**Product: tow-behind spike aerator for lawns**

**Who and why**
- Owners of half a hectare or more who have a ride-on mower. Their lawns compact, and a hand fork takes days.
- They want slits that let air, water and feed down to the roots, made at mowing pace.

**Work**
- At least 140 slits per square metre in one pass, with the outermost slits at least 750 mm apart.
- Slits 40 mm deep across the whole width, in moist turf.
- Follows curves down to 2 m radius without tearing the grass.
- Towed at up to 5 km/h.
- Carries 60 kg of the owner's own ballast (sandbags or blocks), held in place, with no permanent bending.

**Getting there**
- Crosses paving with the points at least 40 mm clear. It stays up with no hand on it, and when backed or bumped over a kerb. It is never backed while working.
- One person raises it, ballast aboard, with no more than 250 N.
- Passes a 1.4 m gate. Weighs no more than 22 kg empty.

**Fits the tractor**
- Flat drawbar, up to 20 mm thick, with a hole for a half-inch (12.7 mm) pin up to 25 mm from a straight rear edge.
- Drawbar 200 to 280 mm above the ground, with the ballast platform level at work.
- Swings 30° each way.

**Life**
- Rain, wet soil and fertiliser; winters in a shed.
- A season's care of the moving points without taking anything apart.

**Business**
- 10,000 a year.
- Factory cost €60 or less, for a shop price near €150.

**Who makes it**
- We are a mid-sized garden implement maker. We cut, form, machine and weld metal, and paint in house. Regular suppliers do castings, forgings, plastics, rubber, plating, heat treatment, springs, bearings, wheels and fasteners.

---

**What the turf and the owner load into it**

I size for 68 kg of ballast, 670 N, because sandbags get wet. With 20.9 kg of machine that makes 875 N on the ground. About 810 N of it passes through the ends of the shaft that carries the points; the rest is mainly the points and the shaft.

- Stone under one middle star: that star takes the whole 810 N.
- Towing: I assume a pull of half the weight, 440 N. On a 280 mm drawbar it acts 305 mm above the soil's drag. With the hitch 789 mm ahead of the shaft, the tongue presses on the drawbar with 440 × 305 / 789 = 170 N.
- An outer star catching: 440 N at 439 mm from the middle, or 245 N sideways at the hitch.
- Misuse: 200 N sideways on one point, or on the lever's end.

**Choices that set the layout**

| Question | Chosen | Alternative | Why it loses |
|---|---|---|---|
| Points | Ten separate stars | One rigid roller | On a 2 m curve the outer star travels 439/2000 = 22% farther than the middle, so a roller tears |
| Star bearings | Plain tube on the shaft | Two ball bearings a star | 20 a machine; at €0.50 each, €10 of the €60 |
| Shaft | Alloy steel, 20 mm | Mild steel | Needs 24 mm for a margin of 1.5, and 1.2 kg more than at 20 mm |
| Lift | Wheels cranked on the stars' shaft | Separate wheel axle | A second such shaft is another 2.6 kg |
| Tongue | Two arms, 410 mm apart at the rear | One central 22 mm tube | Side and vertical loads together give (245 + 170) × 700 / 730 = 400 MPa |

**Stars that turn by themselves**

The stars are 200 mm across with ten points, at a pitch of 97.5 mm. Rolling without slip, that is a slit every 63 mm, or 163 per square metre. Nine points would give 147 and leave little for slip.

Each star is welded to the middle of a 97.5 mm hub tube. The hubs butt end to end, so they set the pitch. Spacers and shims leave the stack 1 mm of end play between the end plates.

With one middle star on a stone, the shaft sees 810 × 997 / 4 / 785 = 257 MPa, against a yield of 750 MPa. It is 20 mm thick for stiffness: under an even load it bows 5 × 810 × 997³ / (384 × 206,000 × 7,850) = 6.5 mm. A 17 mm shaft would be strong enough and, with narrower hubs, save 1 kg, but it would bow 12 mm and leave the middle stars only 37 mm deep. The hubs' 20.6 mm bores let the shaft bow without binding. Each hub has an oil hole beside its star.

**One crank for depth and transport**

Wheel arms, shaft and lever are pinned into one crank of 66 mm radius.

- At work the lever lies on a rear stop and the wheels are up. The tyres meet the turf when the points are 66 × sin 48° = 49 mm deep.
- Swung 142°, the wheels stand 4° past dead centre under the shaft. The load then holds the lever on a front stop, and a lock pin secures it against kerbs and backing.

The hardest moment is with the crank level. Without the wheels and the drawbar's share, about 820 N is lifted: 820 × 66 / 262 = 207 N at the grip. A 200 mm lever would need 271 N. I estimate that the lever outweighs the raised wheels, 0.88 to 0.66 Nm, so it needs no spring; the sample must show it.

**A tray for loose ballast**

The tray is a 2.5 mm channel of S355 with 33 mm walls, holes for straps and 18 drain holes. With the ballast spread over 600 mm, the worst section is at the strap holes: 109 Nm / 1,124 mm³ = 97 MPa. A heap carried by 150 mm of floor sets the thickness. In 2 mm it gives 670 × 209 / 4 / 100 = 350 MPa, beyond mild steel's 235. Mild steel of 3 mm would hold it, but weighs 1 kg more than the 2.5 mm S355. Where a drain hole leaves 115 of the 150 mm, the chosen tray sees 670 × 209 / 4 / 120 = 292 MPa against 355; the 150 mm is assumed, so a heaped load is to be tested.

Two straps with hooks for the tray's holes are to come in the box, each rated for 1,000 N against the 670 N of ballast. They aren't in the model yet.

**Meeting different drawbars**

Two 4 mm plates straddle the drawbar with a 48 mm gap. The throat is 47 mm deep behind the pin, so a straight edge 25 mm from the hole's centre swings 36° each way. Right under the upper jaw the plate's bend takes 4 mm of that depth. The 43 mm left are enough for a sharp-edged bar there, as 30° takes (25 + 22 × sin 30°) / cos 30° = 42 mm; a 44 mm throat would stop it at 28°.

The pin passes through a round hole in the upper plate and a lengthwise slot in the lower one, so it can stand upright in the drawbar while the tongue leans. The slot gives it 8 mm forward and 5 mm to the rear: a lean of 8° takes (48 + 4) × tan 8° = 7.3 mm, and 5° the other way takes 4.5 mm.

The arms hang from four slotted brackets. Front and rear pairs slide separately, so the tongue tilts about 8° and the hitch rises 700 × tan 8° = 98 mm while the tray stays level. Sleeves inside the tubes let the M8 bolts clamp hard.

**Making 10,000 a year**

| Pieces | Material | Process |
|---|---|---|
| Tray | S355, 2.5 mm | Turret punch and press brake, which need no metre-long die; powder coat |
| End plates | S235, 3 mm | Stamp and fold, with reliefs beside the tab; powder coat |
| Stars | S355, 2.5 mm | Blank, press the ribs, weld, zinc; 100,000 a year pay for the die |
| Star hubs | S235 tube | Saw, weld, then drill the bore true; zinc |
| Spacers, axle and crush sleeves | S235 tube | Saw, zinc |
| Shaft | 42CrMo4 bar, bought tempered | Cut, chamfer, cross-drill, zinc; no weld, so it keeps its temper |
| Lever, wheel arms | S355, 6 mm | Stamp, weld to the arm hubs, powder coat |
| Arm hubs | S235 tube | Saw, cross-drill, weld, ream; bore masked from the powder |
| Brackets, hitch plates | S235, 4 mm | Stamping dies; zinc on the brackets, powder on the plates |
| Tow arms | S235 tube, 22 × 1.5 | Bend, drill, powder coat; one shape serves both sides |
| Hitch pin | S235 rod | Bend, cross-drill, zinc |
| Stop pins | C10C | Cold head, roll the thread, zinc |
| Grip | TPE | Injection mould |

Bought: 200 × 40 mm semi-pneumatic wheels, fasteners, spring pins, lock pin, clips, shims, tube plugs, the two straps and the lever's warning label.

**Order of assembly**

1. Weld stars and arms to their hubs, finish the bores, then coat.
2. Pin the left arm to the shaft and fit its wheel.
3. Thread on the left plate, shims, spacer, ten stars, spacer and shims.
4. Add the right plate with its stops and lock pin, then the lever with its wheel, and pin it.
5. Bolt the brackets to the tray, and the tray to the end plates, with the nuts outside.
6. Bolt on the arms, the hitch plates, and last the pin and clip. Stick the warning on the lever and pack the straps.

**Check against the brief**

| Target | Verdict |
|---|---|
| 140 slits per m² | Met: 163 without slip |
| Outer slits 750 mm apart | Met: 877 mm |
| 40 mm deep across the width | Not shown yet. The geometry allows it at full ballast: 49 mm at the ends, and 49 − 6.5 = 42.5 mm in the middle, where the shaft bows. But 60 kg puts at most (589 + 205) / 10 = 79 N on the average star. Whether that sinks the points so far is to be tested; if it doesn't, they must be made slimmer |
| 2 m curves | Each star turns freely; tearing to be tested |
| 5 km/h | To be tested; the shaft rubs at only 0.14 m/s |
| 60 kg ballast | Tray and shaft hold it if it is spread over 600 mm, and the two straps are to keep it in place, once they are drawn and tried. Heaped in the middle, it puts 292 MPa on a floor that yields at 355, which is to be tested. Stops, ears, spring pins, axles and the floor at the tow brackets to be tested |
| 40 mm clear on paving | Met: about 65 mm at the ends and 62 mm in the middle, where the shaft sags at full ballast |
| Stays up | Past centre and pinned; kerb blows to be tested |
| 250 N to raise | Met by calculation: 207 N |
| 1.4 m gate | Met: 1185 mm over the wheel bolts |
| 22 kg empty | Open: 20.9 kg by calculation, which leaves 1.1 kg for the straps, the label, the crank's damper or brake, and scatter. The mass of these parts must be added, and the sample weighed |
| Drawbar pin, thickness and swing | Met: 12.7 mm pin, 48 mm gap. Swing is 36°, or 31° with a sharp-edged bar against the upper jaw |
| Drawbar 200 to 280 mm high | In reach. The tongue leans about 5° at work on a 280 mm drawbar, and about 8° in transport on a 200 mm one, where the shaft stands 115 mm higher. A pin that leaned with it would bind in a 20 mm bar, which would need a 12.7 / cos 8° + 20 × tan 8° = 15.6 mm hole; the lower plate's slot lets the pin stand upright, to be tested |
| Wet soil, care without dismantling | Oil holes at every star; the bearings have no seals, so wear is to be tested. Soil scours the zinc off the points, and rust from fertiliser is not yet judged: the coats' thickness must be settled with the plater and tried |
| €60 | Not costed. Plain hubs and the shared shaft serve it; the 20 mm shaft, the S355 tray, the straps, the label and the crank's damper or brake add to it, and must be costed too |

One hazard is unsolved: the owner lowers a ballasted machine by hand against its weight, with no spring or brake. If the grip slips, the lever is flung up and back. A warning label, still to be drawn, is to tell the owner to take the ballast out first, which leaves (820 − 670) × 66 / 262 = 38 N at the grip, and to keep heads out of its swing. Raised or lowered with ballast aboard, it can still strike someone, so the crank must get a damper or a brake before release.

design.py (build123d, millimetres) builds the pieces and their assembly, and ends with product, the parts list, where each made piece names the folder of its shop programs. Its other words: bodies: what moves as one, the first standing still; joins: how the copies of a body hold; joints: a tree, each at 0 in the pose drawn; after: joints that move first; holds_by: the pair that keeps a setting, or hand, or load; flexible: thin and springy; stops: copies that meet at the end of a range; rolls: how it runs on the floor; order: each copy with the way it comes from, and how far; show: about six seconds of the product at work; stands: false if it is held, hung or bolted down; mounted: what a wall, door or bench holds; comes_out: pulls right out; along: threaded on before the wire is fixed; bends: pressed aside as the other moves; digs: goes into the ground; carries: the load of its use; yearly: how many are made in a year; spec: the ratings, loads, sizes and flows of such a product.

FILE: design.py
"""Tow-behind spike aerator, 1 m. +y is the way it is towed; it is at work, lever on its rear stop, points down to z = 0."""
from math import asin, atan2, cos, degrees, hypot, radians, sin, tan

from build123d import *


WIDTH, DEPTH = 1000, 220
TOP_Z, FLOOR_Z = 296, 263  # rim and underside of the tray
SQUARE, SQUARE_WIDE, SQUARE_R = 9, 10, 1  # holes for the necks of M8 cup head bolts
M6_HOLE, M8_HOLE, M12_HOLE, NECK_HOLE = 6.6, 9, 12.5, 12

# Stars
STAR_D, STAR_ROOT_D, STAR_POINTS, STAR_TIP_R, STAR_ROOT_R = 200, 100, 10, 1.5, 3
STAR_T, STAR_COUNT, STAR_PITCH = 2.5, 10, 97.5
RIB_H, RIB_W, RIB_START_R, RIB_PEAK_R, RIB_END_R = 4, 30, 38, 52, 110  # the V pressed along each point
SLEEVE_D, SLEEVE_WALL, SPACER_L = 24, 1.7, 7  # the bores are wide enough for the shaft to bow under ballast
OIL_HOLE, OIL_HOLE_Z = 3, 36  # beside the star, for a season's oil
SHIM_D, SHIM_T, SHIMS = 28, 1, 2  # DIN 988, each end; their number sets the stack's end play to 1 mm
WELD_GAP = 0.3  # of a plate on the tube that it is welded to
SHAFT_Z = STAR_D / 2
SHAFT_D, SHAFT_L, SHAFT_CHAMFER, SHAFT_HOLE = 20, 1070, 1, 20.6

# End plates
PLATE_T, PLATE_BEND_R = 3, 3
PLATE_R, PLATE_DROP = 102, 22  # the round foot, and how far it reaches below the shaft
GUSSET_L, GUSSET_H, CORNER_R = 71, 74, 3
WALL_BOLT_Z, WALL_BOLT_INSETS, FLOOR_BOLT_INSET = 280, (26, 51), 28
TAB_W, TAB_L, TAB_SLIT = 40, 43, 4  # floor tab, folded out of a window
EAR_R, EAR_DROP, STUD_HOLE = 16, 12, 8.5
SPARE_HOLE_D, SPARE_HOLE_Y, SPARE_HOLE_Z = 11, 86, 277
PLATE_X = WIDTH / 2
PLATE_BEND = PLATE_T + PLATE_BEND_R
WEB_HALF = DEPTH / 2 - PLATE_BEND
PLATE_TOP, TAB_TOP = TOP_Z - SHAFT_Z, FLOOR_Z - SHAFT_Z  # above the shaft
TAB_ROOT = TAB_TOP + PLATE_BEND_R

# Tray
TRAY_T, TRAY_BEND_R = 2.5, 4
TRAY_END_GAP, TRAY_SIDE_GAP = 1, 0.3  # room for paint and scatter; the bolts draw the sides shut
TRAY_L, TRAY_W, TRAY_H = WIDTH - 2 * (PLATE_BEND + TRAY_END_GAP), DEPTH - 2 * (PLATE_T + TRAY_SIDE_GAP), TOP_Z - FLOOR_Z
DRAIN_D, DRAIN_PITCH, DRAIN_COUNT = 35, (167, 66), (6, 3)
STRAP_D, STRAP_PITCH, STRAP_COUNT = 13, 246, 4

# Tow arms, brackets and hitch
TUBE, TUBE_WALL, TUBE_CORNER = 22, 1.5, 3
TUBE_BEND_R = 3 * TUBE
TOW_X, TOW_Z, TOW_ANGLE = 205, 236, 29
TOW_REAR_Y, TOW_KNEE_Y, TOW_TIP_Y = -105, 152, 738
TOW_OFFSET = TOW_X - TUBE / 2
TOW_NECK_Y = TOW_KNEE_Y + TOW_OFFSET / tan(radians(TOW_ANGLE))
CROSS_BOLT_YS, HITCH_BOLT_YS = (565, 725), (678, 708)  # the M6 cross screws only draw the arms together, and are set snug
CRUSH_D, CRUSH_HOLE, CRUSH_L = 12, 12.5, TUBE - TUBE_WALL  # sleeves through one wall, so that the M8 bolts clamp solid steel
STRIP_T, STRIP_BEND_R = 4, 4
BRACKET_Y, BRACKET_W, BRACKET_LEG, BRACKET_FOOT, BRACKET_HOLE, BRACKET_R = 86, 28, 75, 39, 27, 5
SLOT_TOP, SLOT_TRAVEL = FLOOR_Z - TOW_Z, 34  # levelling slot
HITCH_W, HITCH_R, HITCH_STEP = 44, 9, 26
HITCH_REAR_Y, HITCH_PIN_Y, HITCH_FRONT_Y = 654, 789, 808
PIN_D, PIN_HOLE = 12.7, 13.5  # for a garden tractor's 1/2 inch drawbar hole
PIN_SLOT_FRONT, PIN_SLOT_REAR = 8, 5  # in the lower plate, so that the pin stands upright in the drawbar while the tongue leans
PIN_L, PIN_HEAD, PIN_ANGLE, PIN_BEND_R, PIN_CHAMFER = 70, 28, 45, 19, 1
CLIP_D, CLIP_HOLE, CLIP_FROM_TIP, CLIP_PULL = 3, 3.5, 9, 35

# Wheel lift; angles are measured from straight ahead, upward
CRANK, CRANK_ANGLE = 66, 48  # on the rear stop the tyres hold the points to 49 mm of depth
SWING = 142  # past dead centre: on its wheels the load presses the lever on the front stop, and the tongue down
ARM_W, ARM_T, ARM_X = 44, 6, 527
LEVER_L, LEVER_W, LEVER_T, LEVER_BEND_R, HANDLE_L, HANDLE_R = 265, 40, 6, 14, 64, 6  # it outweighs the raised wheels
LEVER_ANGLE, LEVER_X = 164, 506
LOCK_R, LOCK_HOLE, LOCK_PULL = 135, 11, 75
LOCK_D, LOCK_L, LOCK_HEAD_D, LOCK_HEAD_H, LOCK_CLIP_HOLE, LOCK_CLIP_Z = 10, 24, 18, 4, 3.2, 19.5  # clevis pin ISO 2341
HUB_D, HUB_BORE, HUB_X, HUB_L = 28, 20.1, 501, 34
CROSS_PIN_D, CROSS_PIN_WALL, CROSS_PIN_X = 6, 1.2, 519.5  # spring pins ISO 8752 carry the lifting torque without backlash
STUD_D, STUD_AF, STUD_COLLAR, STUD_NOSE, STUD_CHAMFER = 9, 14, 4, 12, 0.5
STUD_L, STUD_NECK_D, STUD_NECK_L, FRONT_STOP_R = 15, 7.2, 2, 150
GRIP_L, GRIP_WALL, GRIP_SQUEEZE = 43, 2.5, 0.4
BARB_H, BARB_L, BARBS_FROM_TIP = 0.8, 9, (18, 30)  # on the handle's edges, they keep the grip on
STOP_OFFSET = (LEVER_W + STUD_D) / 2
REAR_STOP_Y = EAR_R - PLATE_R
REAR_STOP = Vector(REAR_STOP_Y, REAR_STOP_Y * tan(radians(LEVER_ANGLE)) + STOP_OFFSET / cos(radians(LEVER_ANGLE)))  # ahead of and above the shaft
FRONT_STOP = Vector(FRONT_STOP_R, -STOP_OFFSET).rotate(Axis.Z, LEVER_ANGLE - SWING)
LOCK = Vector(LOCK_R, 0).rotate(Axis.Z, LEVER_ANGLE - SWING)

# Wheels: semi-pneumatic mower wheels, 200 x 40 with a 20 mm plain bore
WHEEL_D, TYRE_W, TREAD_W, CROWN = 200, 40, 35, 2.5
GROOVES, GROOVE_PITCH, GROOVE_W, GROOVE_DEPTH = 6, 5, 1.6, 1.2
SERRATIONS, SERRATION_R, SERRATION_L, SERRATION_W, SERRATION_H = 90, 85, 8, 2.4, 0.5
RIM_R, FLANGE_R, RIM_W, WHEEL_WALL = 70, 79, 37, 3
TYRE_WALL = 5  # round the air chamber
NAVE_R, NAVE_W, BORE_D, SPOKES, SPOKE_T, DRAFT = 22, 45, 20.4, 6, 2.2, 1
AXLE_D, AXLE_BORE, AXLE_L = 20, 13, NAVE_W + 1  # the bolt clamps this sleeve, and the wheel keeps its end play
WASHER_T, WHEEL_BOLT_L = 3, 75
WHEEL_X = ARM_X + ARM_T + WASHER_T + AXLE_L / 2
WHEEL_Y = CRANK * cos(radians(CRANK_ANGLE))
WHEEL_Z = SHAFT_Z + CRANK * sin(radians(CRANK_ANGLE))

SIDES = (-1, 1)
END_BOLTS = [(s * (PLATE_X - FLOOR_BOLT_INSET), 0) for s in SIDES]
BRACKET_BOLTS = [(s * (TOW_OFFSET - BRACKET_HOLE), e * BRACKET_Y) for s in SIDES for e in SIDES]
WALL_BOLT_XS = [s * (PLATE_X - inset) for s in SIDES for inset in WALL_BOLT_INSETS]
HITCH_BOLTS = [(s * TUBE / 2, y) for s in SIDES for y in HITCH_BOLT_YS]
ON_FLOOR = (Align.CENTER, Align.CENTER, Align.MIN)
HANGING = (Align.CENTER, Align.CENTER, Align.MAX)


def bent_section(points, thickness, radius):
    """Section of folded sheet along its middle line."""
    with BuildSketch() as section:
        with BuildLine():
            FilletPolyline(*points, radius=radius + thickness / 2)
        trace(line_width=thickness)
    return section.sketch


def make_tray():
    mid = TRAY_W / 2 - TRAY_T / 2
    with BuildPart() as tray:
        with BuildSketch(Plane.YZ):
            add(bent_section([(-mid, TRAY_H), (-mid, TRAY_T / 2), (mid, TRAY_T / 2), (mid, TRAY_H)], TRAY_T, TRAY_BEND_R))
        extrude(amount=TRAY_L / 2, both=True)
        with BuildSketch():
            with GridLocations(*DRAIN_PITCH, *DRAIN_COUNT):
                Circle(DRAIN_D / 2)
            with Locations(*END_BOLTS, *BRACKET_BOLTS):
                RectangleRounded(SQUARE, SQUARE, SQUARE_R)
        extrude(amount=TRAY_T, mode=Mode.SUBTRACT)
        with BuildSketch(Plane.XZ):
            with Locations((0, WALL_BOLT_Z - FLOOR_Z)):
                with GridLocations(STRAP_PITCH, 0, STRAP_COUNT, 1):
                    Circle(STRAP_D / 2)
                with Locations(*[(x, 0) for x in WALL_BOLT_XS]):
                    RectangleRounded(SQUARE, SQUARE, SQUARE_R)
        extrude(amount=TRAY_W, both=True, mode=Mode.SUBTRACT)
    return tray.part


def plate_web(lever_side):
    """The flat of an end plate about its shaft hole; on the lever side +x points to the rear."""
    foot_y, ledge_y = PLATE_R - PLATE_DROP, PLATE_TOP - GUSSET_H
    with BuildSketch() as web:
        with BuildLine():
            Polyline((-PLATE_R, foot_y), (-PLATE_R, ledge_y), (-WEB_HALF, ledge_y), (-WEB_HALF, PLATE_TOP),
                     (WEB_HALF, PLATE_TOP), (WEB_HALF, ledge_y), (PLATE_R, ledge_y), (PLATE_R, foot_y))
            ThreePointArc((PLATE_R, foot_y), (0, -PLATE_DROP), (-PLATE_R, foot_y))
        make_face()
        if lever_side:
            ear_y = REAR_STOP.Y - EAR_DROP
            with Locations((-REAR_STOP.X, ear_y)):
                Circle(EAR_R)
                Rectangle(2 * EAR_R, foot_y - ear_y, align=(Align.CENTER, Align.MIN))
            low, high = FRONT_STOP.Y - EAR_R, LOCK.Y + EAR_R  # front ear for stop and lock pin
            with Locations((0, low)):
                RectangleRounded(FRONT_STOP.X + EAR_R, high - low, EAR_R, align=(Align.MAX, Align.MIN))
            fillet([web.vertices().sort_by_distance(notch)[0] for notch in ((PLATE_R - 2 * EAR_R, 0), (-PLATE_R, low), (-PLATE_R, high))], CORNER_R)
        fillet([v for v in web.vertices() if abs(v.Y - ledge_y) < 0.01 and abs(v.X) < WEB_HALF - 0.01], PLATE_T / 2)
        Circle(SHAFT_HOLE / 2, mode=Mode.SUBTRACT)
        if lever_side:
            with Locations(*[(-stop.X, stop.Y) for stop in (REAR_STOP, FRONT_STOP)]):
                Circle(STUD_HOLE / 2, mode=Mode.SUBTRACT)
            with Locations((-LOCK.X, LOCK.Y)):
                Circle(LOCK_HOLE / 2, mode=Mode.SUBTRACT)
            with Locations((-SPARE_HOLE_Y, SPARE_HOLE_Z - SHAFT_Z)):
                Circle(SPARE_HOLE_D / 2, mode=Mode.SUBTRACT)
    return web.sketch


def plate_gusset():
    """A gusset beyond its bend; x is measured from the plate's outer face."""
    with BuildSketch() as gusset:
        Polygon((PLATE_BEND, PLATE_TOP - GUSSET_H), (GUSSET_L, TAB_TOP), (GUSSET_L, PLATE_TOP), (PLATE_BEND, PLATE_TOP), align=None)
        fillet(gusset.vertices().group_by(Axis.X)[-1], CORNER_R)
        with Locations(*[(inset, WALL_BOLT_Z - SHAFT_Z) for inset in WALL_BOLT_INSETS]):
            RectangleRounded(SQUARE_WIDE, SQUARE_WIDE, SQUARE_R, mode=Mode.SUBTRACT)
    return gusset.sketch


def plate_tab():
    """The floor tab beyond its bend; y is measured from the plate's outer face."""
    with BuildSketch() as tab:
        with Locations((0, PLATE_BEND)):
            Rectangle(TAB_W, TAB_L - PLATE_BEND, align=(Align.CENTER, Align.MIN))
        fillet(tab.vertices().group_by(Axis.Y)[-1], CORNER_R)
        with Locations((0, FLOOR_BOLT_INSET)):
            RectangleRounded(SQUARE_WIDE, SQUARE_WIDE, SQUARE_R, mode=Mode.SUBTRACT)
    return tab.sketch


def plate_window():
    """The opening that the floor tab is folded out of, with a relief each side of the bend."""
    with BuildSketch() as window:
        with Locations((0, TAB_ROOT)):
            Rectangle(TAB_W + 2 * TAB_SLIT, TAB_L + TAB_SLIT + 1, align=(Align.CENTER, Align.MAX))
            fillet(window.vertices().group_by(Axis.Y)[0], CORNER_R)
            with GridLocations(TAB_W + TAB_SLIT, 0, 2, 1):
                SlotOverall(2 * TAB_SLIT, TAB_SLIT, rotation=90)
    return window.sketch


def make_end_plate(lever_side):
    with BuildPart() as plate:
        with BuildSketch():
            add(plate_web(lever_side))
            add(plate_window(), mode=Mode.SUBTRACT)
        extrude(amount=PLATE_T)
        with BuildSketch(Plane.XZ.offset(-TAB_ROOT)):
            with Locations((0, PLATE_T / 2)):
                Rectangle(TAB_W, PLATE_T)
        revolve(axis=Axis((0, TAB_ROOT, PLATE_BEND), (-1, 0, 0)), revolution_arc=90)
        with BuildSketch(Plane.XZ.offset(-TAB_TOP)):
            add(plate_tab())
        extrude(amount=PLATE_T)
        with BuildPart(mode=Mode.PRIVATE) as gusset:
            with BuildSketch(Plane.YZ.offset(WEB_HALF)):
                with Locations((PLATE_TOP - GUSSET_H / 2, PLATE_T / 2)):
                    Rectangle(GUSSET_H, PLATE_T)
            revolve(axis=Axis((WEB_HALF, 0, PLATE_BEND), (0, -1, 0)), revolution_arc=90)
            with BuildSketch(Plane((DEPTH / 2, 0, 0), x_dir=(0, 0, 1), z_dir=(-1, 0, 0))):
                add(plate_gusset())
            extrude(amount=PLATE_T)
        add(gusset.part)
        mirror(gusset.part, Plane.YZ)
    return plate.part


def make_left_end_plate():
    return make_end_plate(False)


def make_right_end_plate():
    return make_end_plate(True)


def star_outline():
    half = radians(180 / STAR_POINTS)
    root, tip = STAR_ROOT_D / 2, STAR_D / 2 - STAR_TIP_R
    aside, along = root * sin(half), tip - root * cos(half)
    apex = tip + STAR_TIP_R / sin(atan2(aside, along) - asin(STAR_TIP_R / hypot(aside, along)))  # the flanks meet beyond the rounded point
    corners = [Vector(0, -(root if i % 2 else apex)).rotate(Axis.Z, i * degrees(half)) for i in range(2 * STAR_POINTS)]
    with BuildSketch() as outline:
        Polygon(*corners, align=None)
        fillet([v for v in outline.vertices() if hypot(v.X, v.Y) < root + 1], STAR_ROOT_R)
        fillet([v for v in outline.vertices() if hypot(v.X, v.Y) > STAR_D / 2], STAR_TIP_R)
        Circle((SLEEVE_D + WELD_GAP) / 2, mode=Mode.SUBTRACT)
    return outline.sketch


def star_form():
    """All that lies under the star: a flat at z = 0 with a ridge for each point."""
    ridge = ConvexPolyhedron([(0, -RIB_START_R, 0), (0, -RIB_END_R, 0), (0, -RIB_PEAK_R, RIB_H), *[(s * RIB_W / 2, -RIB_PEAK_R, 0) for s in SIDES]])
    with BuildPart() as form:
        Cylinder(RIB_END_R + 10, 30, align=HANGING)
        with PolarLocations(0, STAR_POINTS):
            add(ridge)
    return form.part


def make_star():
    form = star_form()
    with BuildPart() as star:
        extrude(star_outline(), amount=STAR_T + RIB_H + 1, dir=(0, 0, 1))
        add(Pos(0, 0, STAR_T) * form, mode=Mode.INTERSECT)
        add(form, mode=Mode.SUBTRACT)
    return star.part


def make_tube(d, wall, length):
    with BuildPart() as tube:
        Cylinder(d / 2, length, align=ON_FLOOR)
        Hole(d / 2 - wall)
    return tube.part


def make_star_hub():
    with BuildPart() as hub:
        add(make_tube(SLEEVE_D, SLEEVE_WALL, STAR_PITCH))
        with Locations(Plane.YZ * Pos(0, OIL_HOLE_Z, SLEEVE_D / 2)):
            Hole(OIL_HOLE / 2, SLEEVE_D / 2)
    return hub.part


def make_spacer():
    return make_tube(SLEEVE_D, SLEEVE_WALL, SPACER_L)


def make_arm_hub():
    with BuildPart() as hub:
        add(make_tube(HUB_D, (HUB_D - HUB_BORE) / 2, HUB_L))
        with Locations(Plane.YZ * Pos(0, CROSS_PIN_X - HUB_X)):
            Hole(CROSS_PIN_D / 2)
    return hub.part


def make_shaft():
    with BuildPart() as shaft:
        Cylinder(SHAFT_D / 2, SHAFT_L)
        chamfer(shaft.edges().filter_by(GeomType.CIRCLE), SHAFT_CHAMFER)
        with Locations(*[Plane.YZ * Pos(0, s * CROSS_PIN_X) for s in SIDES]):
            Hole(CROSS_PIN_D / 2)
    return shaft.part


def make_wheel_arm():
    with BuildPart() as arm:
        with BuildSketch():
            SlotCenterPoint((0, CRANK / 2), (0, 0), ARM_W)
            Circle((HUB_D + WELD_GAP) / 2, mode=Mode.SUBTRACT)
            with Locations((0, CRANK)):
                Circle(M12_HOLE / 2, mode=Mode.SUBTRACT)
        extrude(amount=ARM_T)
    return arm.part


def lever_barbs():
    """Drawn back from the handle's tip at y = 0."""
    with BuildSketch() as barbs:
        with Locations(*[(0, -back) for back in BARBS_FROM_TIP]):
            Trapezoid(LEVER_W + 2 * BARB_H, BARB_L, degrees(atan2(BARB_L, BARB_H)), align=(Align.CENTER, Align.MIN))
    return barbs.sketch


def make_lever():
    knee = LEVER_L - LEVER_T / 2
    with BuildPart() as lever:
        with BuildSketch(Plane.YZ):
            add(bent_section([(0, LEVER_T / 2), (knee, LEVER_T / 2), (knee, HANDLE_L)], LEVER_T, LEVER_BEND_R))
        extrude(amount=LEVER_W / 2, both=True)
        fillet(lever.edges().filter_by(Axis.Y).group_by(Axis.Z)[-1], HANDLE_R)
        with BuildSketch(Plane.XZ.offset(-LEVER_L)):
            with Locations((0, HANDLE_L)):
                add(lever_barbs())
        extrude(amount=LEVER_T)
        Cylinder(LEVER_W / 2, LEVER_T, align=ON_FLOOR)
        Hole((HUB_D + WELD_GAP) / 2)
        with Locations((0, LOCK_R)):
            Hole(LOCK_HOLE / 2)
    return lever.part


def make_grip():
    """Mouth at z = 0; the pocket is a little smaller than the lever, and grips it."""
    w, t, depth = LEVER_W - 2 * GRIP_SQUEEZE, LEVER_T - 2 * GRIP_SQUEEZE, GRIP_L - GRIP_WALL
    with BuildPart() as grip:
        with BuildSketch():
            Rectangle(w + 2 * GRIP_WALL + 1, t + 2 * GRIP_WALL + 1)
        extrude(amount=GRIP_L, taper=DRAFT)
        fillet(grip.edges().group_by(Axis.Z)[-1].filter_by(Axis.Y), HANDLE_R + GRIP_WALL)
        fillet([e for e in grip.edges() if e.center().Z > 0 and abs(e.center().Y) > t / 2], GRIP_WALL + 0.5)
        with BuildSketch(Plane.XZ) as pocket:
            Rectangle(w, depth, align=(Align.CENTER, Align.MIN))
            fillet(pocket.vertices().group_by(Axis.Y)[-1], HANDLE_R - GRIP_SQUEEZE)
        extrude(amount=t / 2, both=True, mode=Mode.SUBTRACT)
    return grip.part


def make_stop_pin():
    """Seated on z = 0, with an M8 thread toward -z."""
    with BuildPart() as stud:
        Cylinder(STUD_D / 2, STUD_COLLAR + STUD_NOSE, align=ON_FLOOR)
        chamfer(stud.edges().sort_by(Axis.Z)[-1], STUD_CHAMFER)
        with BuildSketch():
            RegularPolygon(STUD_AF / 2, 6, major_radius=False)
        extrude(amount=STUD_COLLAR)
        Cylinder(STUD_NECK_D / 2, STUD_NECK_L, align=HANGING)
        with Locations((0, 0, -STUD_NECK_L)):
            Cylinder(4, STUD_L - STUD_NECK_L, align=HANGING)
    return stud.part


def make_lock_pin():
    """It locks the lever on the front stop; at work it stays clipped in the end plate."""
    with BuildPart() as pin:
        Cylinder(LOCK_D / 2, LOCK_L, align=ON_FLOOR)
        Cylinder(LOCK_HEAD_D / 2, LOCK_HEAD_H, align=HANGING)
        ends = pin.edges().group_by(Axis.Z)
        chamfer(ends[0] + ends[-1], PIN_CHAMFER)
        with Locations(Plane.YZ * Pos(0, LOCK_CLIP_Z)):
            Hole(LOCK_CLIP_HOLE / 2)
    return pin.part

def make_wheel_centre():
    """Nave, spoked web and a channel rim that seats the tyre."""
    slope, web, nave, rim = tan(radians(DRAFT)), WHEEL_WALL / 2, NAVE_W / 2, RIM_W / 2
    bore, floor = BORE_D / 2, RIM_R + WHEEL_WALL
    sleeve, ring = bore + WHEEL_WALL, NAVE_R - SPOKE_T
    with BuildPart() as centre:
        with BuildSketch(Plane.XZ) as section:
            Polygon((bore, 0), (floor, 0), (floor, rim - WHEEL_WALL), (FLANGE_R, rim - WHEEL_WALL), (FLANGE_R, rim),
                    (RIM_R + rim * slope, rim), (RIM_R, web), (NAVE_R, web), (NAVE_R - nave * slope, nave), (ring + nave * slope, nave),
                    (ring, web), (sleeve + nave * slope, web), (sleeve, nave), (bore, nave), align=None)
            fillet([v for v in section.vertices() if abs(v.Y - web) < 0.01], WHEEL_WALL / 4)
        revolve(axis=Axis.Z)
        with BuildSketch():
            with PolarLocations((bore + floor) / 2, SPOKES):
                Rectangle(floor - bore - WHEEL_WALL, SPOKE_T)
        extrude(amount=rim - WHEEL_WALL, taper=DRAFT)
        mirror(about=Plane.XY)
    return centre.part

def make_tyre():
    """Hollow, and seated on the rim's floor between its flanges."""
    r, floor, side, tread = WHEEL_D / 2, RIM_R + WHEEL_WALL, TYRE_W / 2, TREAD_W / 2
    base = RIM_W / 2 - WHEEL_WALL
    shoulder = SERRATION_R + SERRATION_L / 2 + 1
    with BuildPart() as tyre:
        with BuildSketch(Plane.XZ) as section:
            with BuildLine():
                half = [(r - CROWN, tread), (shoulder, side), (FLANGE_R + 1, side), (FLANGE_R, RIM_W / 2), (FLANGE_R, base), (floor, base)]
                Polyline(*half, *[(x, -z) for x, z in reversed(half)])
                ThreePointArc((r - CROWN, -tread), (r, 0), (r - CROWN, tread))
            make_face()
            fillet([v for v in section.vertices() if v.X > shoulder - 0.1], 2)
            for i in range(GROOVES):
                z = (i - (GROOVES - 1) / 2) * GROOVE_PITCH
                with Locations((r - CROWN * (z / tread) ** 2, z)):
                    Ellipse(GROOVE_DEPTH, GROOVE_W / 2, mode=Mode.SUBTRACT)
            with Locations(((floor + r) / 2, 0)):
                SlotOverall(TYRE_W - 2 * TYRE_WALL, r - floor - 2 * TYRE_WALL, rotation=90, mode=Mode.SUBTRACT)
        revolve(axis=Axis.Z)
        for s in SIDES:
            with BuildSketch(Plane((0, 0, s * side), x_dir=(1, 0, 0), z_dir=(0, 0, s))):
                with PolarLocations(SERRATION_R, SERRATIONS):
                    Rectangle(SERRATION_L, SERRATION_W)
            extrude(amount=SERRATION_H)
    return tyre.part


def make_axle_sleeve():
    return make_tube(AXLE_D, (AXLE_D - AXLE_BORE) / 2, AXLE_L)


def make_tow_arm():
    """The right arm; turned over, it is the left one. Its front straight lies along the y axis."""
    with BuildPart() as arm:
        with BuildLine():
            FilletPolyline((TOW_OFFSET, TOW_REAR_Y), (TOW_OFFSET, TOW_KNEE_Y), (0, TOW_NECK_Y), (0, TOW_TIP_Y), radius=TUBE_BEND_R)
        with BuildSketch(Plane.XZ.offset(-TOW_REAR_Y)):
            with Locations((TOW_OFFSET, 0)):
                RectangleRounded(TUBE, TUBE, TUBE_CORNER)
                RectangleRounded(TUBE - 2 * TUBE_WALL, TUBE - 2 * TUBE_WALL, TUBE_CORNER - TUBE_WALL, mode=Mode.SUBTRACT)
        sweep()
        with Locations(*[Pos(TOW_OFFSET, e * BRACKET_Y) * Rot(0, 90, 0) for e in SIDES], *[Pos(0, y) for y in HITCH_BOLT_YS]):
            Cylinder(M8_HOLE / 2, 2 * TUBE, mode=Mode.SUBTRACT)
            Cylinder(CRUSH_HOLE / 2, TUBE, align=ON_FLOOR, mode=Mode.SUBTRACT)
        with Locations(*[Pos(0, y) * Rot(0, 90, 0) for y in CROSS_BOLT_YS]):
            Cylinder(M6_HOLE / 2, 2 * TUBE, mode=Mode.SUBTRACT)
    return arm.part


def make_crush_sleeve():
    return make_tube(CRUSH_D, (CRUSH_D - M8_HOLE) / 2, CRUSH_L)


def make_bracket():
    """The leg lies on z = 0 and runs toward -y from the foot's outer face."""
    mid = STRIP_T / 2
    with BuildPart() as bracket:
        with BuildSketch(Plane.YZ):
            add(bent_section([(-BRACKET_LEG, mid), (-mid, mid), (-mid, BRACKET_FOOT)], STRIP_T, STRIP_BEND_R))
        extrude(amount=BRACKET_W / 2, both=True)
        fillet(bracket.edges().filter_by(Axis.Z).group_by(Axis.Y)[0] + bracket.edges().filter_by(Axis.Y).group_by(Axis.Z)[-1], BRACKET_R)
        with BuildSketch():
            with Locations((0, -SLOT_TOP - SLOT_TRAVEL / 2)):
                RectangleRounded(SQUARE, SLOT_TRAVEL + SQUARE, SQUARE_R)
        extrude(amount=STRIP_T, mode=Mode.SUBTRACT)
        with BuildSketch(Plane.XZ):
            with Locations((0, BRACKET_HOLE)):
                Circle(NECK_HOLE / 2)
        extrude(amount=STRIP_T, mode=Mode.SUBTRACT)
    return bracket.part


def make_upper_hitch_plate():
    mid, riser = STRIP_T / 2, TOW_TIP_Y + STRIP_T / 2
    with BuildPart() as plate:
        with BuildSketch(Plane.YZ):
            add(bent_section([(HITCH_REAR_Y, mid), (riser, mid), (riser, HITCH_STEP + mid), (HITCH_FRONT_Y, HITCH_STEP + mid)], STRIP_T, STRIP_BEND_R))
        extrude(amount=HITCH_W / 2, both=True)
        ends = plate.edges().filter_by(Axis.Z).group_by(Axis.Y)
        fillet(ends[0] + ends[-1], HITCH_R)
        with BuildSketch():
            with Locations(*HITCH_BOLTS):
                RectangleRounded(SQUARE, SQUARE, SQUARE_R)
        extrude(amount=STRIP_T, mode=Mode.SUBTRACT)
        with Locations((0, HITCH_PIN_Y)):
            Hole(PIN_HOLE / 2)
    return plate.part


def make_lower_hitch_plate():
    """The flat jaw of the clevis, with a lengthwise slot for the pin."""
    front = HITCH_FRONT_Y + PIN_SLOT_FRONT
    with BuildPart() as plate:
        with BuildSketch():
            with Locations((0, (HITCH_REAR_Y + front) / 2)):
                RectangleRounded(HITCH_W, front - HITCH_REAR_Y, HITCH_R)
            with Locations(*HITCH_BOLTS):
                Circle(M8_HOLE / 2, mode=Mode.SUBTRACT)
            with Locations((0, HITCH_PIN_Y + (PIN_SLOT_FRONT - PIN_SLOT_REAR) / 2)):
                SlotOverall(PIN_HOLE + PIN_SLOT_FRONT + PIN_SLOT_REAR, PIN_HOLE, rotation=90, mode=Mode.SUBTRACT)
        extrude(amount=STRIP_T)
    return plate.part


def make_hitch_pin():
    """Tip at z = 0; the bent head keeps it from dropping through."""
    with BuildPart() as pin:
        with BuildLine(Plane.YZ):
            shank = Line((0, 0), (0, PIN_L))
            bend = JernArc(shank @ 1, shank % 1, PIN_BEND_R, PIN_ANGLE)
            PolarLine(bend @ 1, PIN_HEAD, direction=bend % 1)
        with BuildSketch():
            Circle(PIN_D / 2)
        sweep()
        chamfer(pin.faces().filter_by(GeomType.PLANE).edges(), PIN_CHAMFER)
        with Locations(Plane.XZ * Pos(0, CLIP_FROM_TIP)):
            Hole(CLIP_HOLE / 2)
    return pin.part


def make_hairpin_clip(pin_d):
    """The straight leg lies along x; the waved leg presses on the pin."""
    hump = ((pin_d + CLIP_D) / 2 - 0.2) / cos(radians(30))
    dip = hump - 9 * tan(radians(30))
    with BuildPart() as clip:
        with BuildLine():
            Line((20, 0), (-34, 0))
            ThreePointArc((-34, 0), (-42, 8), (-34, 16))
            FilletPolyline((-34, 16), (-27, 16), (-9, dip), (0, hump), (9, dip), (18, hump), radius=5)
        with BuildSketch(Plane.YZ.offset(20)):
            Circle(CLIP_D / 2)
        sweep()
    return clip.part


def make_end_plug():
    bore = TUBE - 2 * TUBE_WALL
    with BuildPart() as plug:
        with BuildSketch():
            RectangleRounded(TUBE, TUBE, TUBE_CORNER)
        extrude(amount=4)
        fillet(plug.edges().group_by(Axis.Z)[-1], 2)
        with BuildSketch():
            RectangleRounded(bore, bore, TUBE_CORNER - TUBE_WALL)
            Rectangle(bore - 4, bore - 4, mode=Mode.SUBTRACT)
        extrude(amount=-12)
    return plug.part


def make_cup_bolt(length):
    """ISO 8678 M8."""
    with BuildPart() as bolt:
        with BuildSketch(Plane.XZ):
            with BuildLine():
                Polyline((0, 4.5), (0, -length), (4, -length), (4, 0), (9, 0), (9, 0.8))
                TangentArc((0, 4.5), (9, 0.8), tangent=(1, 0))
            make_face()
        revolve(axis=Axis.Z)
        Box(8, 8, 3, align=HANGING)
    return bolt.part


def make_hexagon(af, height):
    with BuildPart() as hexagon:
        with BuildSketch():
            RegularPolygon(af / 2, 6, major_radius=False)
        extrude(amount=height)
        with BuildSketch(Plane.XZ):
            Polygon((0, 0), (af, 0), (af / 2 - 0.2, height), (0, height), align=None)
        revolve(axis=Axis.Z, mode=Mode.INTERSECT)
    return hexagon.part


def make_hex_bolt(d, length, af, head):
    with BuildPart() as bolt:
        add(make_hexagon(af, head))
        Cylinder(d / 2, length, align=HANGING)
    return bolt.part


def make_nut(d, af, height, collar=0, flange=0):
    with BuildPart() as nut:
        add(make_hexagon(af, height))
        if collar:
            with Locations((0, 0, height)):
                Cone(0.47 * af, 0.4 * af, collar, align=ON_FLOOR)
        if flange:
            Cylinder(flange / 2, 1.5, align=ON_FLOOR)
        Hole(d / 2)
    return nut.part


def make_button_screw(length):
    """ISO 7380 M6."""
    with BuildPart() as screw:
        Cylinder(5.25, 3.3, align=ON_FLOOR)
        fillet(screw.edges().sort_by(Axis.Z)[-1], 2.8)
        Cylinder(3, length, align=HANGING)
        with BuildSketch(Plane.XY.offset(3.3)):
            RegularPolygon(2, 6, major_radius=False)
        extrude(amount=-2, mode=Mode.SUBTRACT)
    return screw.part


def across(x, y=0, z=SHAFT_Z, side=1):
    """A piece whose axis lies across the machine, pointing to that side; its y is up."""
    return Location(Plane((x, y, z), x_dir=(0, side, 0), z_dir=(side, 0, 0)))


def lengthwise(x, y, z, end):
    return Location(Plane((x, y, z), x_dir=(1, 0, 0), z_dir=(0, end, 0)))


def under(x, y, z):
    return Location((x, y, z), (180, 0, 0))


STAR_XS = [(i - (STAR_COUNT - 1) / 2) * STAR_PITCH for i in range(STAR_COUNT)]
STACK_X = STAR_COUNT * STAR_PITCH / 2
TUBE_TOP, TUBE_BOTTOM = TOW_Z + TUBE / 2, TOW_Z - TUBE / 2
PIN_Z = TUBE_TOP + HITCH_STEP + STRIP_T - PIN_L - 3
CORNERS = [(s, e) for s in SIDES for e in SIDES]
WALL_BOLTS = [(x, e) for x in WALL_BOLT_XS for e in SIDES]
ON_LEVER = across(LEVER_X) * Rot(0, 0, LEVER_ANGLE - 90)
ON_HUBS = [across(s * CROSS_PIN_X, side=s) * Rot(0, 0, 90) for s in SIDES]  # the cross pins stand upright
LOCK_AT = (PLATE_X - PLATE_T, LOCK.X, SHAFT_Z + LOCK.Y)
STOPS_AT = [(stop.X, SHAFT_Z + stop.Y) for stop in (REAR_STOP, FRONT_STOP)]

if __name__ == "__main__":
    star, star_hub, spacer, bracket, tow_arm = make_star(), make_star_hub(), make_spacer(), make_bracket(), make_tow_arm()
    wheel_arm, wheel_centre, tyre, plug = make_wheel_arm(), make_wheel_centre(), make_tyre(), make_end_plug()
    short_bolt, long_bolt, cross_screw = make_cup_bolt(20), make_cup_bolt(45), make_button_screw(55)
    flange_nut, nut_m6 = make_nut(8, 13, 7, 2.4, 17.9), make_nut(6, 10, 5.2, 1.8)
    wheel_bolt, wheel_washer = make_hex_bolt(12, WHEEL_BOLT_L, 18, 7.5), make_tube(37, 12, WASHER_T)
    axle_sleeve, nut_m12 = make_axle_sleeve(), make_nut(12, 18, 10.8, 3.6)
    arm_hub, stop_pin, spring_pin = make_arm_hub(), make_stop_pin(), make_tube(CROSS_PIN_D, CROSS_PIN_WALL, HUB_D)
    crush_sleeve, shim = make_crush_sleeve(), make_tube(SHIM_D, (SHIM_D - SHAFT_D - 0.2) / 2, SHIM_T)
    assembly = Compound(children=[
        Pos(0, 0, FLOOR_Z) * make_tray(),  # Tray-1
        across(-PLATE_X) * make_left_end_plate(),  # Left end plate-1
        across(PLATE_X, side=-1) * make_right_end_plate(),  # Right end plate-1
        *[lengthwise(x, e * (TRAY_W / 2 - TRAY_T), WALL_BOLT_Z, -e) * short_bolt for x, e in WALL_BOLTS],  # Frame bolt
        *[lengthwise(x, e * DEPTH / 2, WALL_BOLT_Z, e) * flange_nut for x, e in WALL_BOLTS],  # Flange nut
        *[Pos(x, y, FLOOR_Z + TRAY_T) * short_bolt for x, y in END_BOLTS + BRACKET_BOLTS],  # Frame bolt
        *[under(x, y, FLOOR_Z - PLATE_T) * flange_nut for x, y in END_BOLTS],  # Flange nut
        *[under(x, y, FLOOR_Z - STRIP_T) * flange_nut for x, y in BRACKET_BOLTS],  # Flange nut
        *[across(s * TOW_OFFSET, e * BRACKET_Y, FLOOR_Z, -s) * bracket for s, e in CORNERS],  # Bracket
        *[Location((s * TUBE / 2, 0, TOW_Z), (0, 90 - s * 90, 0)) * tow_arm for s in SIDES],  # Tow arm
        *[lengthwise(s * TOW_X, TOW_REAR_Y, TOW_Z, -1) * plug for s in SIDES],  # End plug
        *[across(s * (TOW_OFFSET + TUBE_WALL), e * BRACKET_Y, TOW_Z, s) * crush_sleeve for s, e in CORNERS],  # Crush sleeve
        *[Pos(x, y, TUBE_BOTTOM + (TUBE_WALL if x > 0 else 0)) * crush_sleeve for x, y in HITCH_BOLTS],  # Crush sleeve
        *[across(s * (TOW_OFFSET - STRIP_T), e * BRACKET_Y, TOW_Z, -s) * long_bolt for s, e in CORNERS],  # Arm bolt
        *[across(s * (TOW_OFFSET + TUBE), e * BRACKET_Y, TOW_Z, s) * flange_nut for s, e in CORNERS],  # Flange nut
        *[across(-TUBE, y, TOW_Z, -1) * cross_screw for y in CROSS_BOLT_YS],  # Cross screw
        *[across(TUBE, y, TOW_Z) * nut_m6 for y in CROSS_BOLT_YS],  # Lock nut M6
        Pos(0, 0, TUBE_TOP) * make_upper_hitch_plate(),  # Upper hitch plate-1
        Pos(0, 0, TUBE_BOTTOM - STRIP_T) * make_lower_hitch_plate(),  # Lower hitch plate-1
        *[Pos(x, y, TUBE_TOP + STRIP_T) * long_bolt for x, y in HITCH_BOLTS],  # Arm bolt
        *[under(x, y, TUBE_BOTTOM - STRIP_T) * flange_nut for x, y in HITCH_BOLTS],  # Flange nut
        Pos(0, HITCH_PIN_Y, PIN_Z) * make_hitch_pin(),  # Hitch pin-1
        Location((0, HITCH_PIN_Y, PIN_Z + CLIP_FROM_TIP), (0, 0, -90)) * make_hairpin_clip(PIN_D),  # Hairpin clip-1
        *[across(PLATE_X, y, z) * stop_pin for y, z in STOPS_AT],  # Stop pin
        *[across(PLATE_X - PLATE_T, y, z, -1) * flange_nut for y, z in STOPS_AT],  # Flange nut
        across(*LOCK_AT) * make_lock_pin(),  # Lock pin-1
        across(*LOCK_AT) * Location((0, 0, LOCK_CLIP_Z), (0, 180, 0)) * make_hairpin_clip(LOCK_D),  # Lock clip-1
        across(0) * Rot(0, 0, 90) * make_shaft(),  # Shaft-1
        *[across(x - STAR_PITCH / 2) * star_hub for x in STAR_XS],  # Star hub
        *[across(x - STAR_T / 2) * star for x in STAR_XS],  # Star
        *[across(s * STACK_X, side=s) * spacer for s in SIDES],  # Spacer
        *[across(s * (STACK_X + SPACER_L + i * SHIM_T), side=s) * shim for s in SIDES for i in range(SHIMS)],  # Shim
        *[place * Pos(0, 0, HUB_X - CROSS_PIN_X) * arm_hub for place in ON_HUBS],  # Arm hub
        *[place * Location((-HUB_D / 2, 0, 0), (0, 90, 0)) * spring_pin for place in ON_HUBS],  # Spring pin
        ON_LEVER * make_lever(),  # Lever-1
        ON_LEVER * Pos(0, LEVER_L - LEVER_T / 2, HANDLE_L + GRIP_WALL - GRIP_L) * make_grip(),  # Grip-1
        *[across(s * ARM_X, side=s) * Rot(0, 0, s * (CRANK_ANGLE - 90)) * wheel_arm for s in SIDES],  # Wheel arm
        *[across(s * WHEEL_X, WHEEL_Y, WHEEL_Z, s) * wheel_centre for s in SIDES],  # Wheel centre
        *[across(s * WHEEL_X, WHEEL_Y, WHEEL_Z, s) * tyre for s in SIDES],  # Tyre
        *[across(s * (WHEEL_X + AXLE_L / 2 + WASHER_T), WHEEL_Y, WHEEL_Z, s) * wheel_bolt for s in SIDES],  # Wheel bolt
        *[across(s * WHEEL_X + e * AXLE_L / 2, WHEEL_Y, WHEEL_Z, e) * wheel_washer for s, e in CORNERS],  # Wheel washer
        *[across(s * (WHEEL_X - AXLE_L / 2), WHEEL_Y, WHEEL_Z, s) * axle_sleeve for s in SIDES],  # Axle sleeve
        *[across(s * ARM_X, WHEEL_Y, WHEEL_Z, -s) * nut_m12 for s in SIDES],  # Lock nut M12
    ])


def copies(piece, *numbers):
    return [f"{piece}-{n}" for n in numbers]


def put(pieces, way, travel):
    return {"put": pieces, "from": way, "travel": travel}


def wheel_steps(n, outer_washer, inner_washer, outside, inside):
    steps = [{"put": [f"Wheel centre-{n}", f"Tyre-{n}"]}, put([f"Axle sleeve-{n}"], outside, 50), put([outer_washer], outside, 10),
             put([f"Wheel bolt-{n}"], outside, 85), put([inner_washer], inside, 40)]
    return [{"group": f"wheel {n}", "steps": steps}, put([f"@wheel {n}"], outside, 60), put([f"Lock nut M12-{n}"], inside, 25)]


def made(folder, material, finish):
    return {"folder": folder, "material": material, "finish": finish}


def thread(male, d, pitch, start, end):
    return [{"male": male, "d": d, "pitch": pitch, "from": [0, 0, start], "to": [0, 0, end]}]


def fastener(name, *its_thread):
    return {"bought": name, "material": "steel", "finish": ZINC, "threads": thread(*its_thread)}


S235, S355 = "mild steel S235", "structural steel S355"
BLACK, ZINC, YELLOW = "black paint", "zinc steel", "#d2bb6e zinc steel"  # powder coat; clear and yellow passivated zinc
LEFT, RIGHT, FRONT, REAR, ABOVE, BELOW = [-1, 0, 0], [1, 0, 0], [0, 1, 0], [0, -1, 0], [0, 0, 1], [0, 0, -1]
STARS = range(1, STAR_COUNT + 1)
SLOT_ENDS = [-0.5, SLOT_TRAVEL + 0.5]  # with the play of the bolts' necks
WHEEL = "semi-pneumatic mower wheel 200 x 40, bore 20, hub 45"

product = {
    "name": "Tow-behind spike lawn aerator",
    "yearly": 10000,
    "pieces": {
        "Tray": made("tray", S355, BLACK),
        "Left end plate": made("left_end_plate", S235, BLACK),
        "Right end plate": made("right_end_plate", S235, BLACK),
        "Star": made("star", S355, YELLOW),
        "Star hub": made("star_hub", S235, YELLOW),
        "Spacer": made("spacer", S235, YELLOW),
        "Shaft": made("shaft", "alloy steel 42CrMo4", ZINC),  # bright bar, quenched and tempered as sold
        "Arm hub": made("arm_hub", S235, BLACK),
        "Wheel arm": made("wheel_arm", S355, BLACK),
        "Lever": made("lever", S355, BLACK),
        "Grip": made("grip", "TPE", "#f0402e plastic"),
        "Stop pin": {**made("stop_pin", "cold-heading steel C10C", ZINC), "threads": thread(True, 8, 1.25, -STUD_NECK_L, -STUD_L)},
        "Axle sleeve": made("axle_sleeve", S235, ZINC),
        "Tow arm": made("tow_arm", S235, BLACK),
        "Crush sleeve": made("crush_sleeve", S235, ZINC),
        "Bracket": made("bracket", S235, ZINC),
        "Upper hitch plate": made("upper_hitch_plate", S235, BLACK),
        "Lower hitch plate": made("lower_hitch_plate", S235, BLACK),
        "Hitch pin": made("hitch_pin", S235, ZINC),
        "Hairpin clip": {"bought": "hairpin clip 3 mm for 12.7 pin", "material": "spring steel", "finish": ZINC, "flexible": True},
        "Lock pin": {"bought": "clevis pin ISO 2341 B 10x24", "material": "steel", "finish": ZINC},
        "Lock clip": {"bought": "hairpin clip 3 mm for 10 pin", "material": "spring steel", "finish": ZINC, "flexible": True},
        "Spring pin": {"bought": "slotted spring pin ISO 8752 6x28", "material": "spring steel", "finish": ZINC},
        "Wheel centre": {"bought": WHEEL, "material": "PP", "finish": "black plastic"},
        "Tyre": {"bought": WHEEL, "material": "rubber NR", "finish": "black rubber"},
        "End plug": {"bought": "ribbed end plug for 22 x 22 x 1.5 tube", "material": "LDPE", "finish": "black plastic"},
        "Frame bolt": fastener("cup head square neck bolt ISO 8678 M8x20", True, 8, 1.25, -3, -20),
        "Arm bolt": fastener("cup head square neck bolt ISO 8678 M8x45", True, 8, 1.25, -23, -45),
        "Flange nut": fastener("nylon-insert flange lock nut DIN 6926 M8", False, 8, 1.25, 0, 9.4),
        "Wheel bolt": fastener("hexagon shank bolt DIN 931 M12x75", True, 12, 1.75, 30 - WHEEL_BOLT_L, -WHEEL_BOLT_L),  # class 8.8
        "Wheel washer": {"bought": "large washer ISO 7093 M12", "material": "steel", "finish": ZINC},
        "Shim": {"bought": "shim ring DIN 988 20x28x1", "material": "steel", "finish": ZINC},
        "Lock nut M12": {"bought": "ISO7040 M12"},
        "Cross screw": {"bought": "ISO7380 M6x55", "finish": ZINC},
        "Lock nut M6": {"bought": "ISO7040 M6"},
    },

    "bodies": {
        "frame": ["Tray-1"],
        # spacers and shims lie loose on the shaft, and are counted with the crank
        "crank": ["Shaft-1", "Lever-1", "Grip-1", *copies("Wheel washer", 1, 2, 3, 4), *copies("Shim", 1, 2, 3, 4),
                  *[f"{piece}-{n}" for piece in ("Spacer", "Arm hub", "Spring pin", "Wheel arm", "Wheel bolt", "Axle sleeve", "Lock nut M12") for n in (1, 2)]],
        **{f"wheel {n}": [f"Wheel centre-{n}", f"Tyre-{n}"] for n in (1, 2)},
        **{f"star {n}": [f"Star-{n}", f"Star hub-{n}"] for n in STARS},
        "tongue": ["Upper hitch plate-1", "Lower hitch plate-1", *copies("Arm bolt", *range(1, 9)), *copies("Crush sleeve", *range(1, 9)),
                   *copies("Flange nut", *range(15, 23)), *[f"{piece}-{n}" for piece in ("Tow arm", "End plug", "Cross screw", "Lock nut M6") for n in (1, 2)]],
        "pin": ["Hitch pin-1"],
        "clip": ["Hairpin clip-1"],
        "lock pin": ["Lock pin-1"],
        "lock clip": ["Lock clip-1"],
    },
    "joins": [
        *[[f"Star-{n}", f"Star hub-{n}", "weld"] for n in STARS],  # all welds are MIG fillets
        *[[f"Wheel arm-{n}", f"Arm hub-{n}", "weld"] for n in (1, 2)], ["Lever-1", "Arm hub-2", "weld"],
        *[[f"Spring pin-{n}", copy, "press"] for n in (1, 2) for copy in ("Shaft-1", f"Arm hub-{n}")],
        ["Grip-1", "Lever-1", "press"],
        *[[f"End plug-{n}", f"Tow arm-{n}", "press"] for n in (1, 2)],
    ],

    "joints": [
        # both stops lie past centre: at work the lever's weight keeps it on the rear one, in transport the load on the front one, where it is pinned
        {"name": "lift", "type": "hinge", "on": "frame", "moves": "crank", "at": [0, 0, SHAFT_Z], "axis": LEFT, "range": [0, SWING],
         "after": {"lock clip": CLIP_PULL, "lock.slide": LOCK_PULL}},
        {"name": "lock", "type": "turn-slide", "on": "frame", "moves": "lock pin", "at": LOCK_AT, "axis": LEFT, "range": [0, LOCK_PULL],
         "comes_out": True, "after": {"lock clip": CLIP_PULL}, "holds_by": "hand"},
        *[{"name": f"wheel {n}", "type": "hinge", "on": "crank", "moves": f"wheel {n}", "at": [s * WHEEL_X, WHEEL_Y, WHEEL_Z], "axis": LEFT}
          for n, s in zip((1, 2), SIDES)],
        *[{"name": f"star {n}", "type": "hinge", "on": "crank", "moves": f"star {n}", "at": [x, 0, SHAFT_Z], "axis": LEFT} for n, x in zip(STARS, STAR_XS)],
        # four bolts clamp this setting; front and rear pairs slide separately, so the tongue also tilts some 8 degrees each way
        {"name": "level", "type": "slide", "on": "frame", "moves": "tongue", "at": [0, 0, TOW_Z], "axis": BELOW, "range": SLOT_ENDS,
         "holds_by": ["Arm bolt-1", "Bracket-1"]},
        {"name": "hitch", "type": "turn-slide", "on": "tongue", "moves": "pin", "at": [0, HITCH_PIN_Y, TOW_Z], "axis": ABOVE, "range": [0, PIN_L + 10],
         "comes_out": True, "after": {"clip": CLIP_PULL}, "holds_by": "hand"},
        # each clip sits in its pin's cross hole and turns with the pin
        {"name": "clip", "type": "slide", "on": "tongue", "moves": "clip", "at": [0, HITCH_PIN_Y, PIN_Z + CLIP_FROM_TIP], "axis": FRONT, "range": [0, CLIP_PULL],
         "comes_out": True, "holds_by": ["Hairpin clip-1", "Hitch pin-1"]},
        {"name": "lock clip", "type": "slide", "on": "frame", "moves": "lock clip", "at": [LOCK_AT[0] + LOCK_CLIP_Z, *LOCK_AT[1:]], "axis": FRONT,
         "range": [0, CLIP_PULL], "comes_out": True, "holds_by": ["Lock clip-1", "Lock pin-1"]},
    ],
    "stops": [{"joint": "lift", "at": 0, "between": ["Lever-1", "Stop pin-1"]}, {"joint": "lift", "at": SWING, "between": ["Lever-1", "Stop pin-2"]},
              *[{"joint": "level", "at": end, "between": ["Arm bolt-1", "Bracket-1"]} for end in SLOT_ENDS]],
    "bends": [["Hairpin clip-1", "Hitch pin-1"], ["Lock clip-1", "Lock pin-1"]],
    "rolls": {"along": FRONT, "wheels": [[f"star {n}", f"Star-{n}"] for n in STARS]},
    "digs": copies("Star", *STARS),
    "order": [
        {"put": ["Shaft-1"]},
        {"group": "left arm", "steps": [{"put": ["Arm hub-1"]}, put(["Wheel arm-1"], LEFT, 20)]},
        put(["@left arm"], LEFT, 40), put(["Spring pin-1"], ABOVE, 30),
        *wheel_steps(1, "Wheel washer-1", "Wheel washer-2", LEFT, RIGHT),
        *[put([copy], RIGHT, SHAFT_L) for copy in ("Left end plate-1", "Shim-2", "Shim-1", "Spacer-1")],
        *[step for n in STARS for step in (
            {"group": f"tine {n}", "steps": [{"put": [f"Star hub-{n}"]}, put([f"Star-{n}"], RIGHT, STAR_PITCH)]},
            put([f"@tine {n}"], RIGHT, SHAFT_L))],
        *[put([copy], RIGHT, 60) for copy in ("Spacer-2", "Shim-3", "Shim-4")],
        {"group": "lever plate", "steps": [{"put": ["Right end plate-1"]}, put(copies("Stop pin", 1, 2), RIGHT, 25), put(copies("Flange nut", 23, 24), LEFT, 20),
                                           put(["Lock pin-1"], LEFT, LOCK_PULL), put(["Lock clip-1"], FRONT, CLIP_PULL)]},
        put(["@lever plate"], RIGHT, 50),
        {"group": "lever", "steps": [{"put": ["Arm hub-2"]}, put(["Lever-1"], LEFT, 20), put(["Wheel arm-2"], RIGHT, 20), put(["Grip-1"], RIGHT, 50),
                                     *wheel_steps(2, "Wheel washer-4", "Wheel washer-3", RIGHT, LEFT)]},
        put(["@lever"], RIGHT, 50), put(["Spring pin-2"], ABOVE, 30),
        {"group": "tray", "steps": [{"put": ["Tray-1"]}, put(copies("Frame bolt", 11, 12, 13, 14), ABOVE, 40),
                                    put(copies("Bracket", 1, 2, 3, 4), BELOW, 30), put(copies("Flange nut", 11, 12, 13, 14), BELOW, 20)]},
        put(["@tray"], ABOVE, 120),
        put(copies("Frame bolt", 1, 3, 5, 7), FRONT, 30), put(copies("Flange nut", 1, 3, 5, 7), REAR, 20),
        put(copies("Frame bolt", 2, 4, 6, 8), REAR, 30), put(copies("Flange nut", 2, 4, 6, 8), FRONT, 20),
        put(copies("Frame bolt", 9, 10), ABOVE, 40), put(copies("Flange nut", 9, 10), BELOW, 20),
        put(["Tow arm-1"], FRONT, 250), put(copies("Crush sleeve", 1, 2), LEFT, 25),
        put(copies("Arm bolt", 1, 2), RIGHT, 50), put(copies("Flange nut", 15, 16), LEFT, 25),
        put(["Tow arm-2"], FRONT, 250), put(copies("Crush sleeve", 3, 4), RIGHT, 25),
        put(copies("Arm bolt", 3, 4), LEFT, 50), put(copies("Flange nut", 17, 18), RIGHT, 25),
        put(copies("End plug", 1, 2), REAR, 20), put(copies("Cross screw", 1, 2), LEFT, 60), put(copies("Lock nut M6", 1, 2), RIGHT, 20),
        put(copies("Crush sleeve", 5, 6), BELOW, 25), put(["Lower hitch plate-1"], BELOW, 25),
        put(copies("Crush sleeve", 7, 8), ABOVE, 25), put(["Upper hitch plate-1"], ABOVE, 20),
        put(copies("Arm bolt", 5, 6, 7, 8), ABOVE, 50), put(copies("Flange nut", 19, 20, 21, 22), BELOW, 25),
        put(["Hitch pin-1"], ABOVE, PIN_L + 5), put(["Hairpin clip-1"], FRONT, CLIP_PULL),
    ],
    "show": [
        {"move": {"roll": 900}, "seconds": 2.5},
        {"move": {"lock clip": CLIP_PULL}, "seconds": 0.3}, {"move": {"lock.slide": LOCK_PULL}, "seconds": 0.3},
        {"move": {"lift": SWING}, "seconds": 1.5},
        {"move": {"lock.slide": 0}, "seconds": 0.3}, {"move": {"lock clip": 0}, "seconds": 0.3},
        {"move": {"wheel 1": 360, "wheel 2": 360}, "seconds": 1},
    ],
    # the tractor holds the hitch pin; the ground's support is taken at its worst for the shaft, with only the middle stars on a stone
    "stands": False, "mounted": ["Hitch pin-1", *copies("Star", 5, 6)],
    "carries": [{"on": ["Tray-1"], "newtons": 670}],  # 68 kg of sandbags or blocks, spread over 600 mm of the floor or more
    "spec": {"size": [1190, None, None], "grams": 20900, "use": "vehicle, outdoor",
             "loads": [{"joint": "lift", "newtons": 207}]},  # at the grip, to raise the points with 68 kg aboard
}
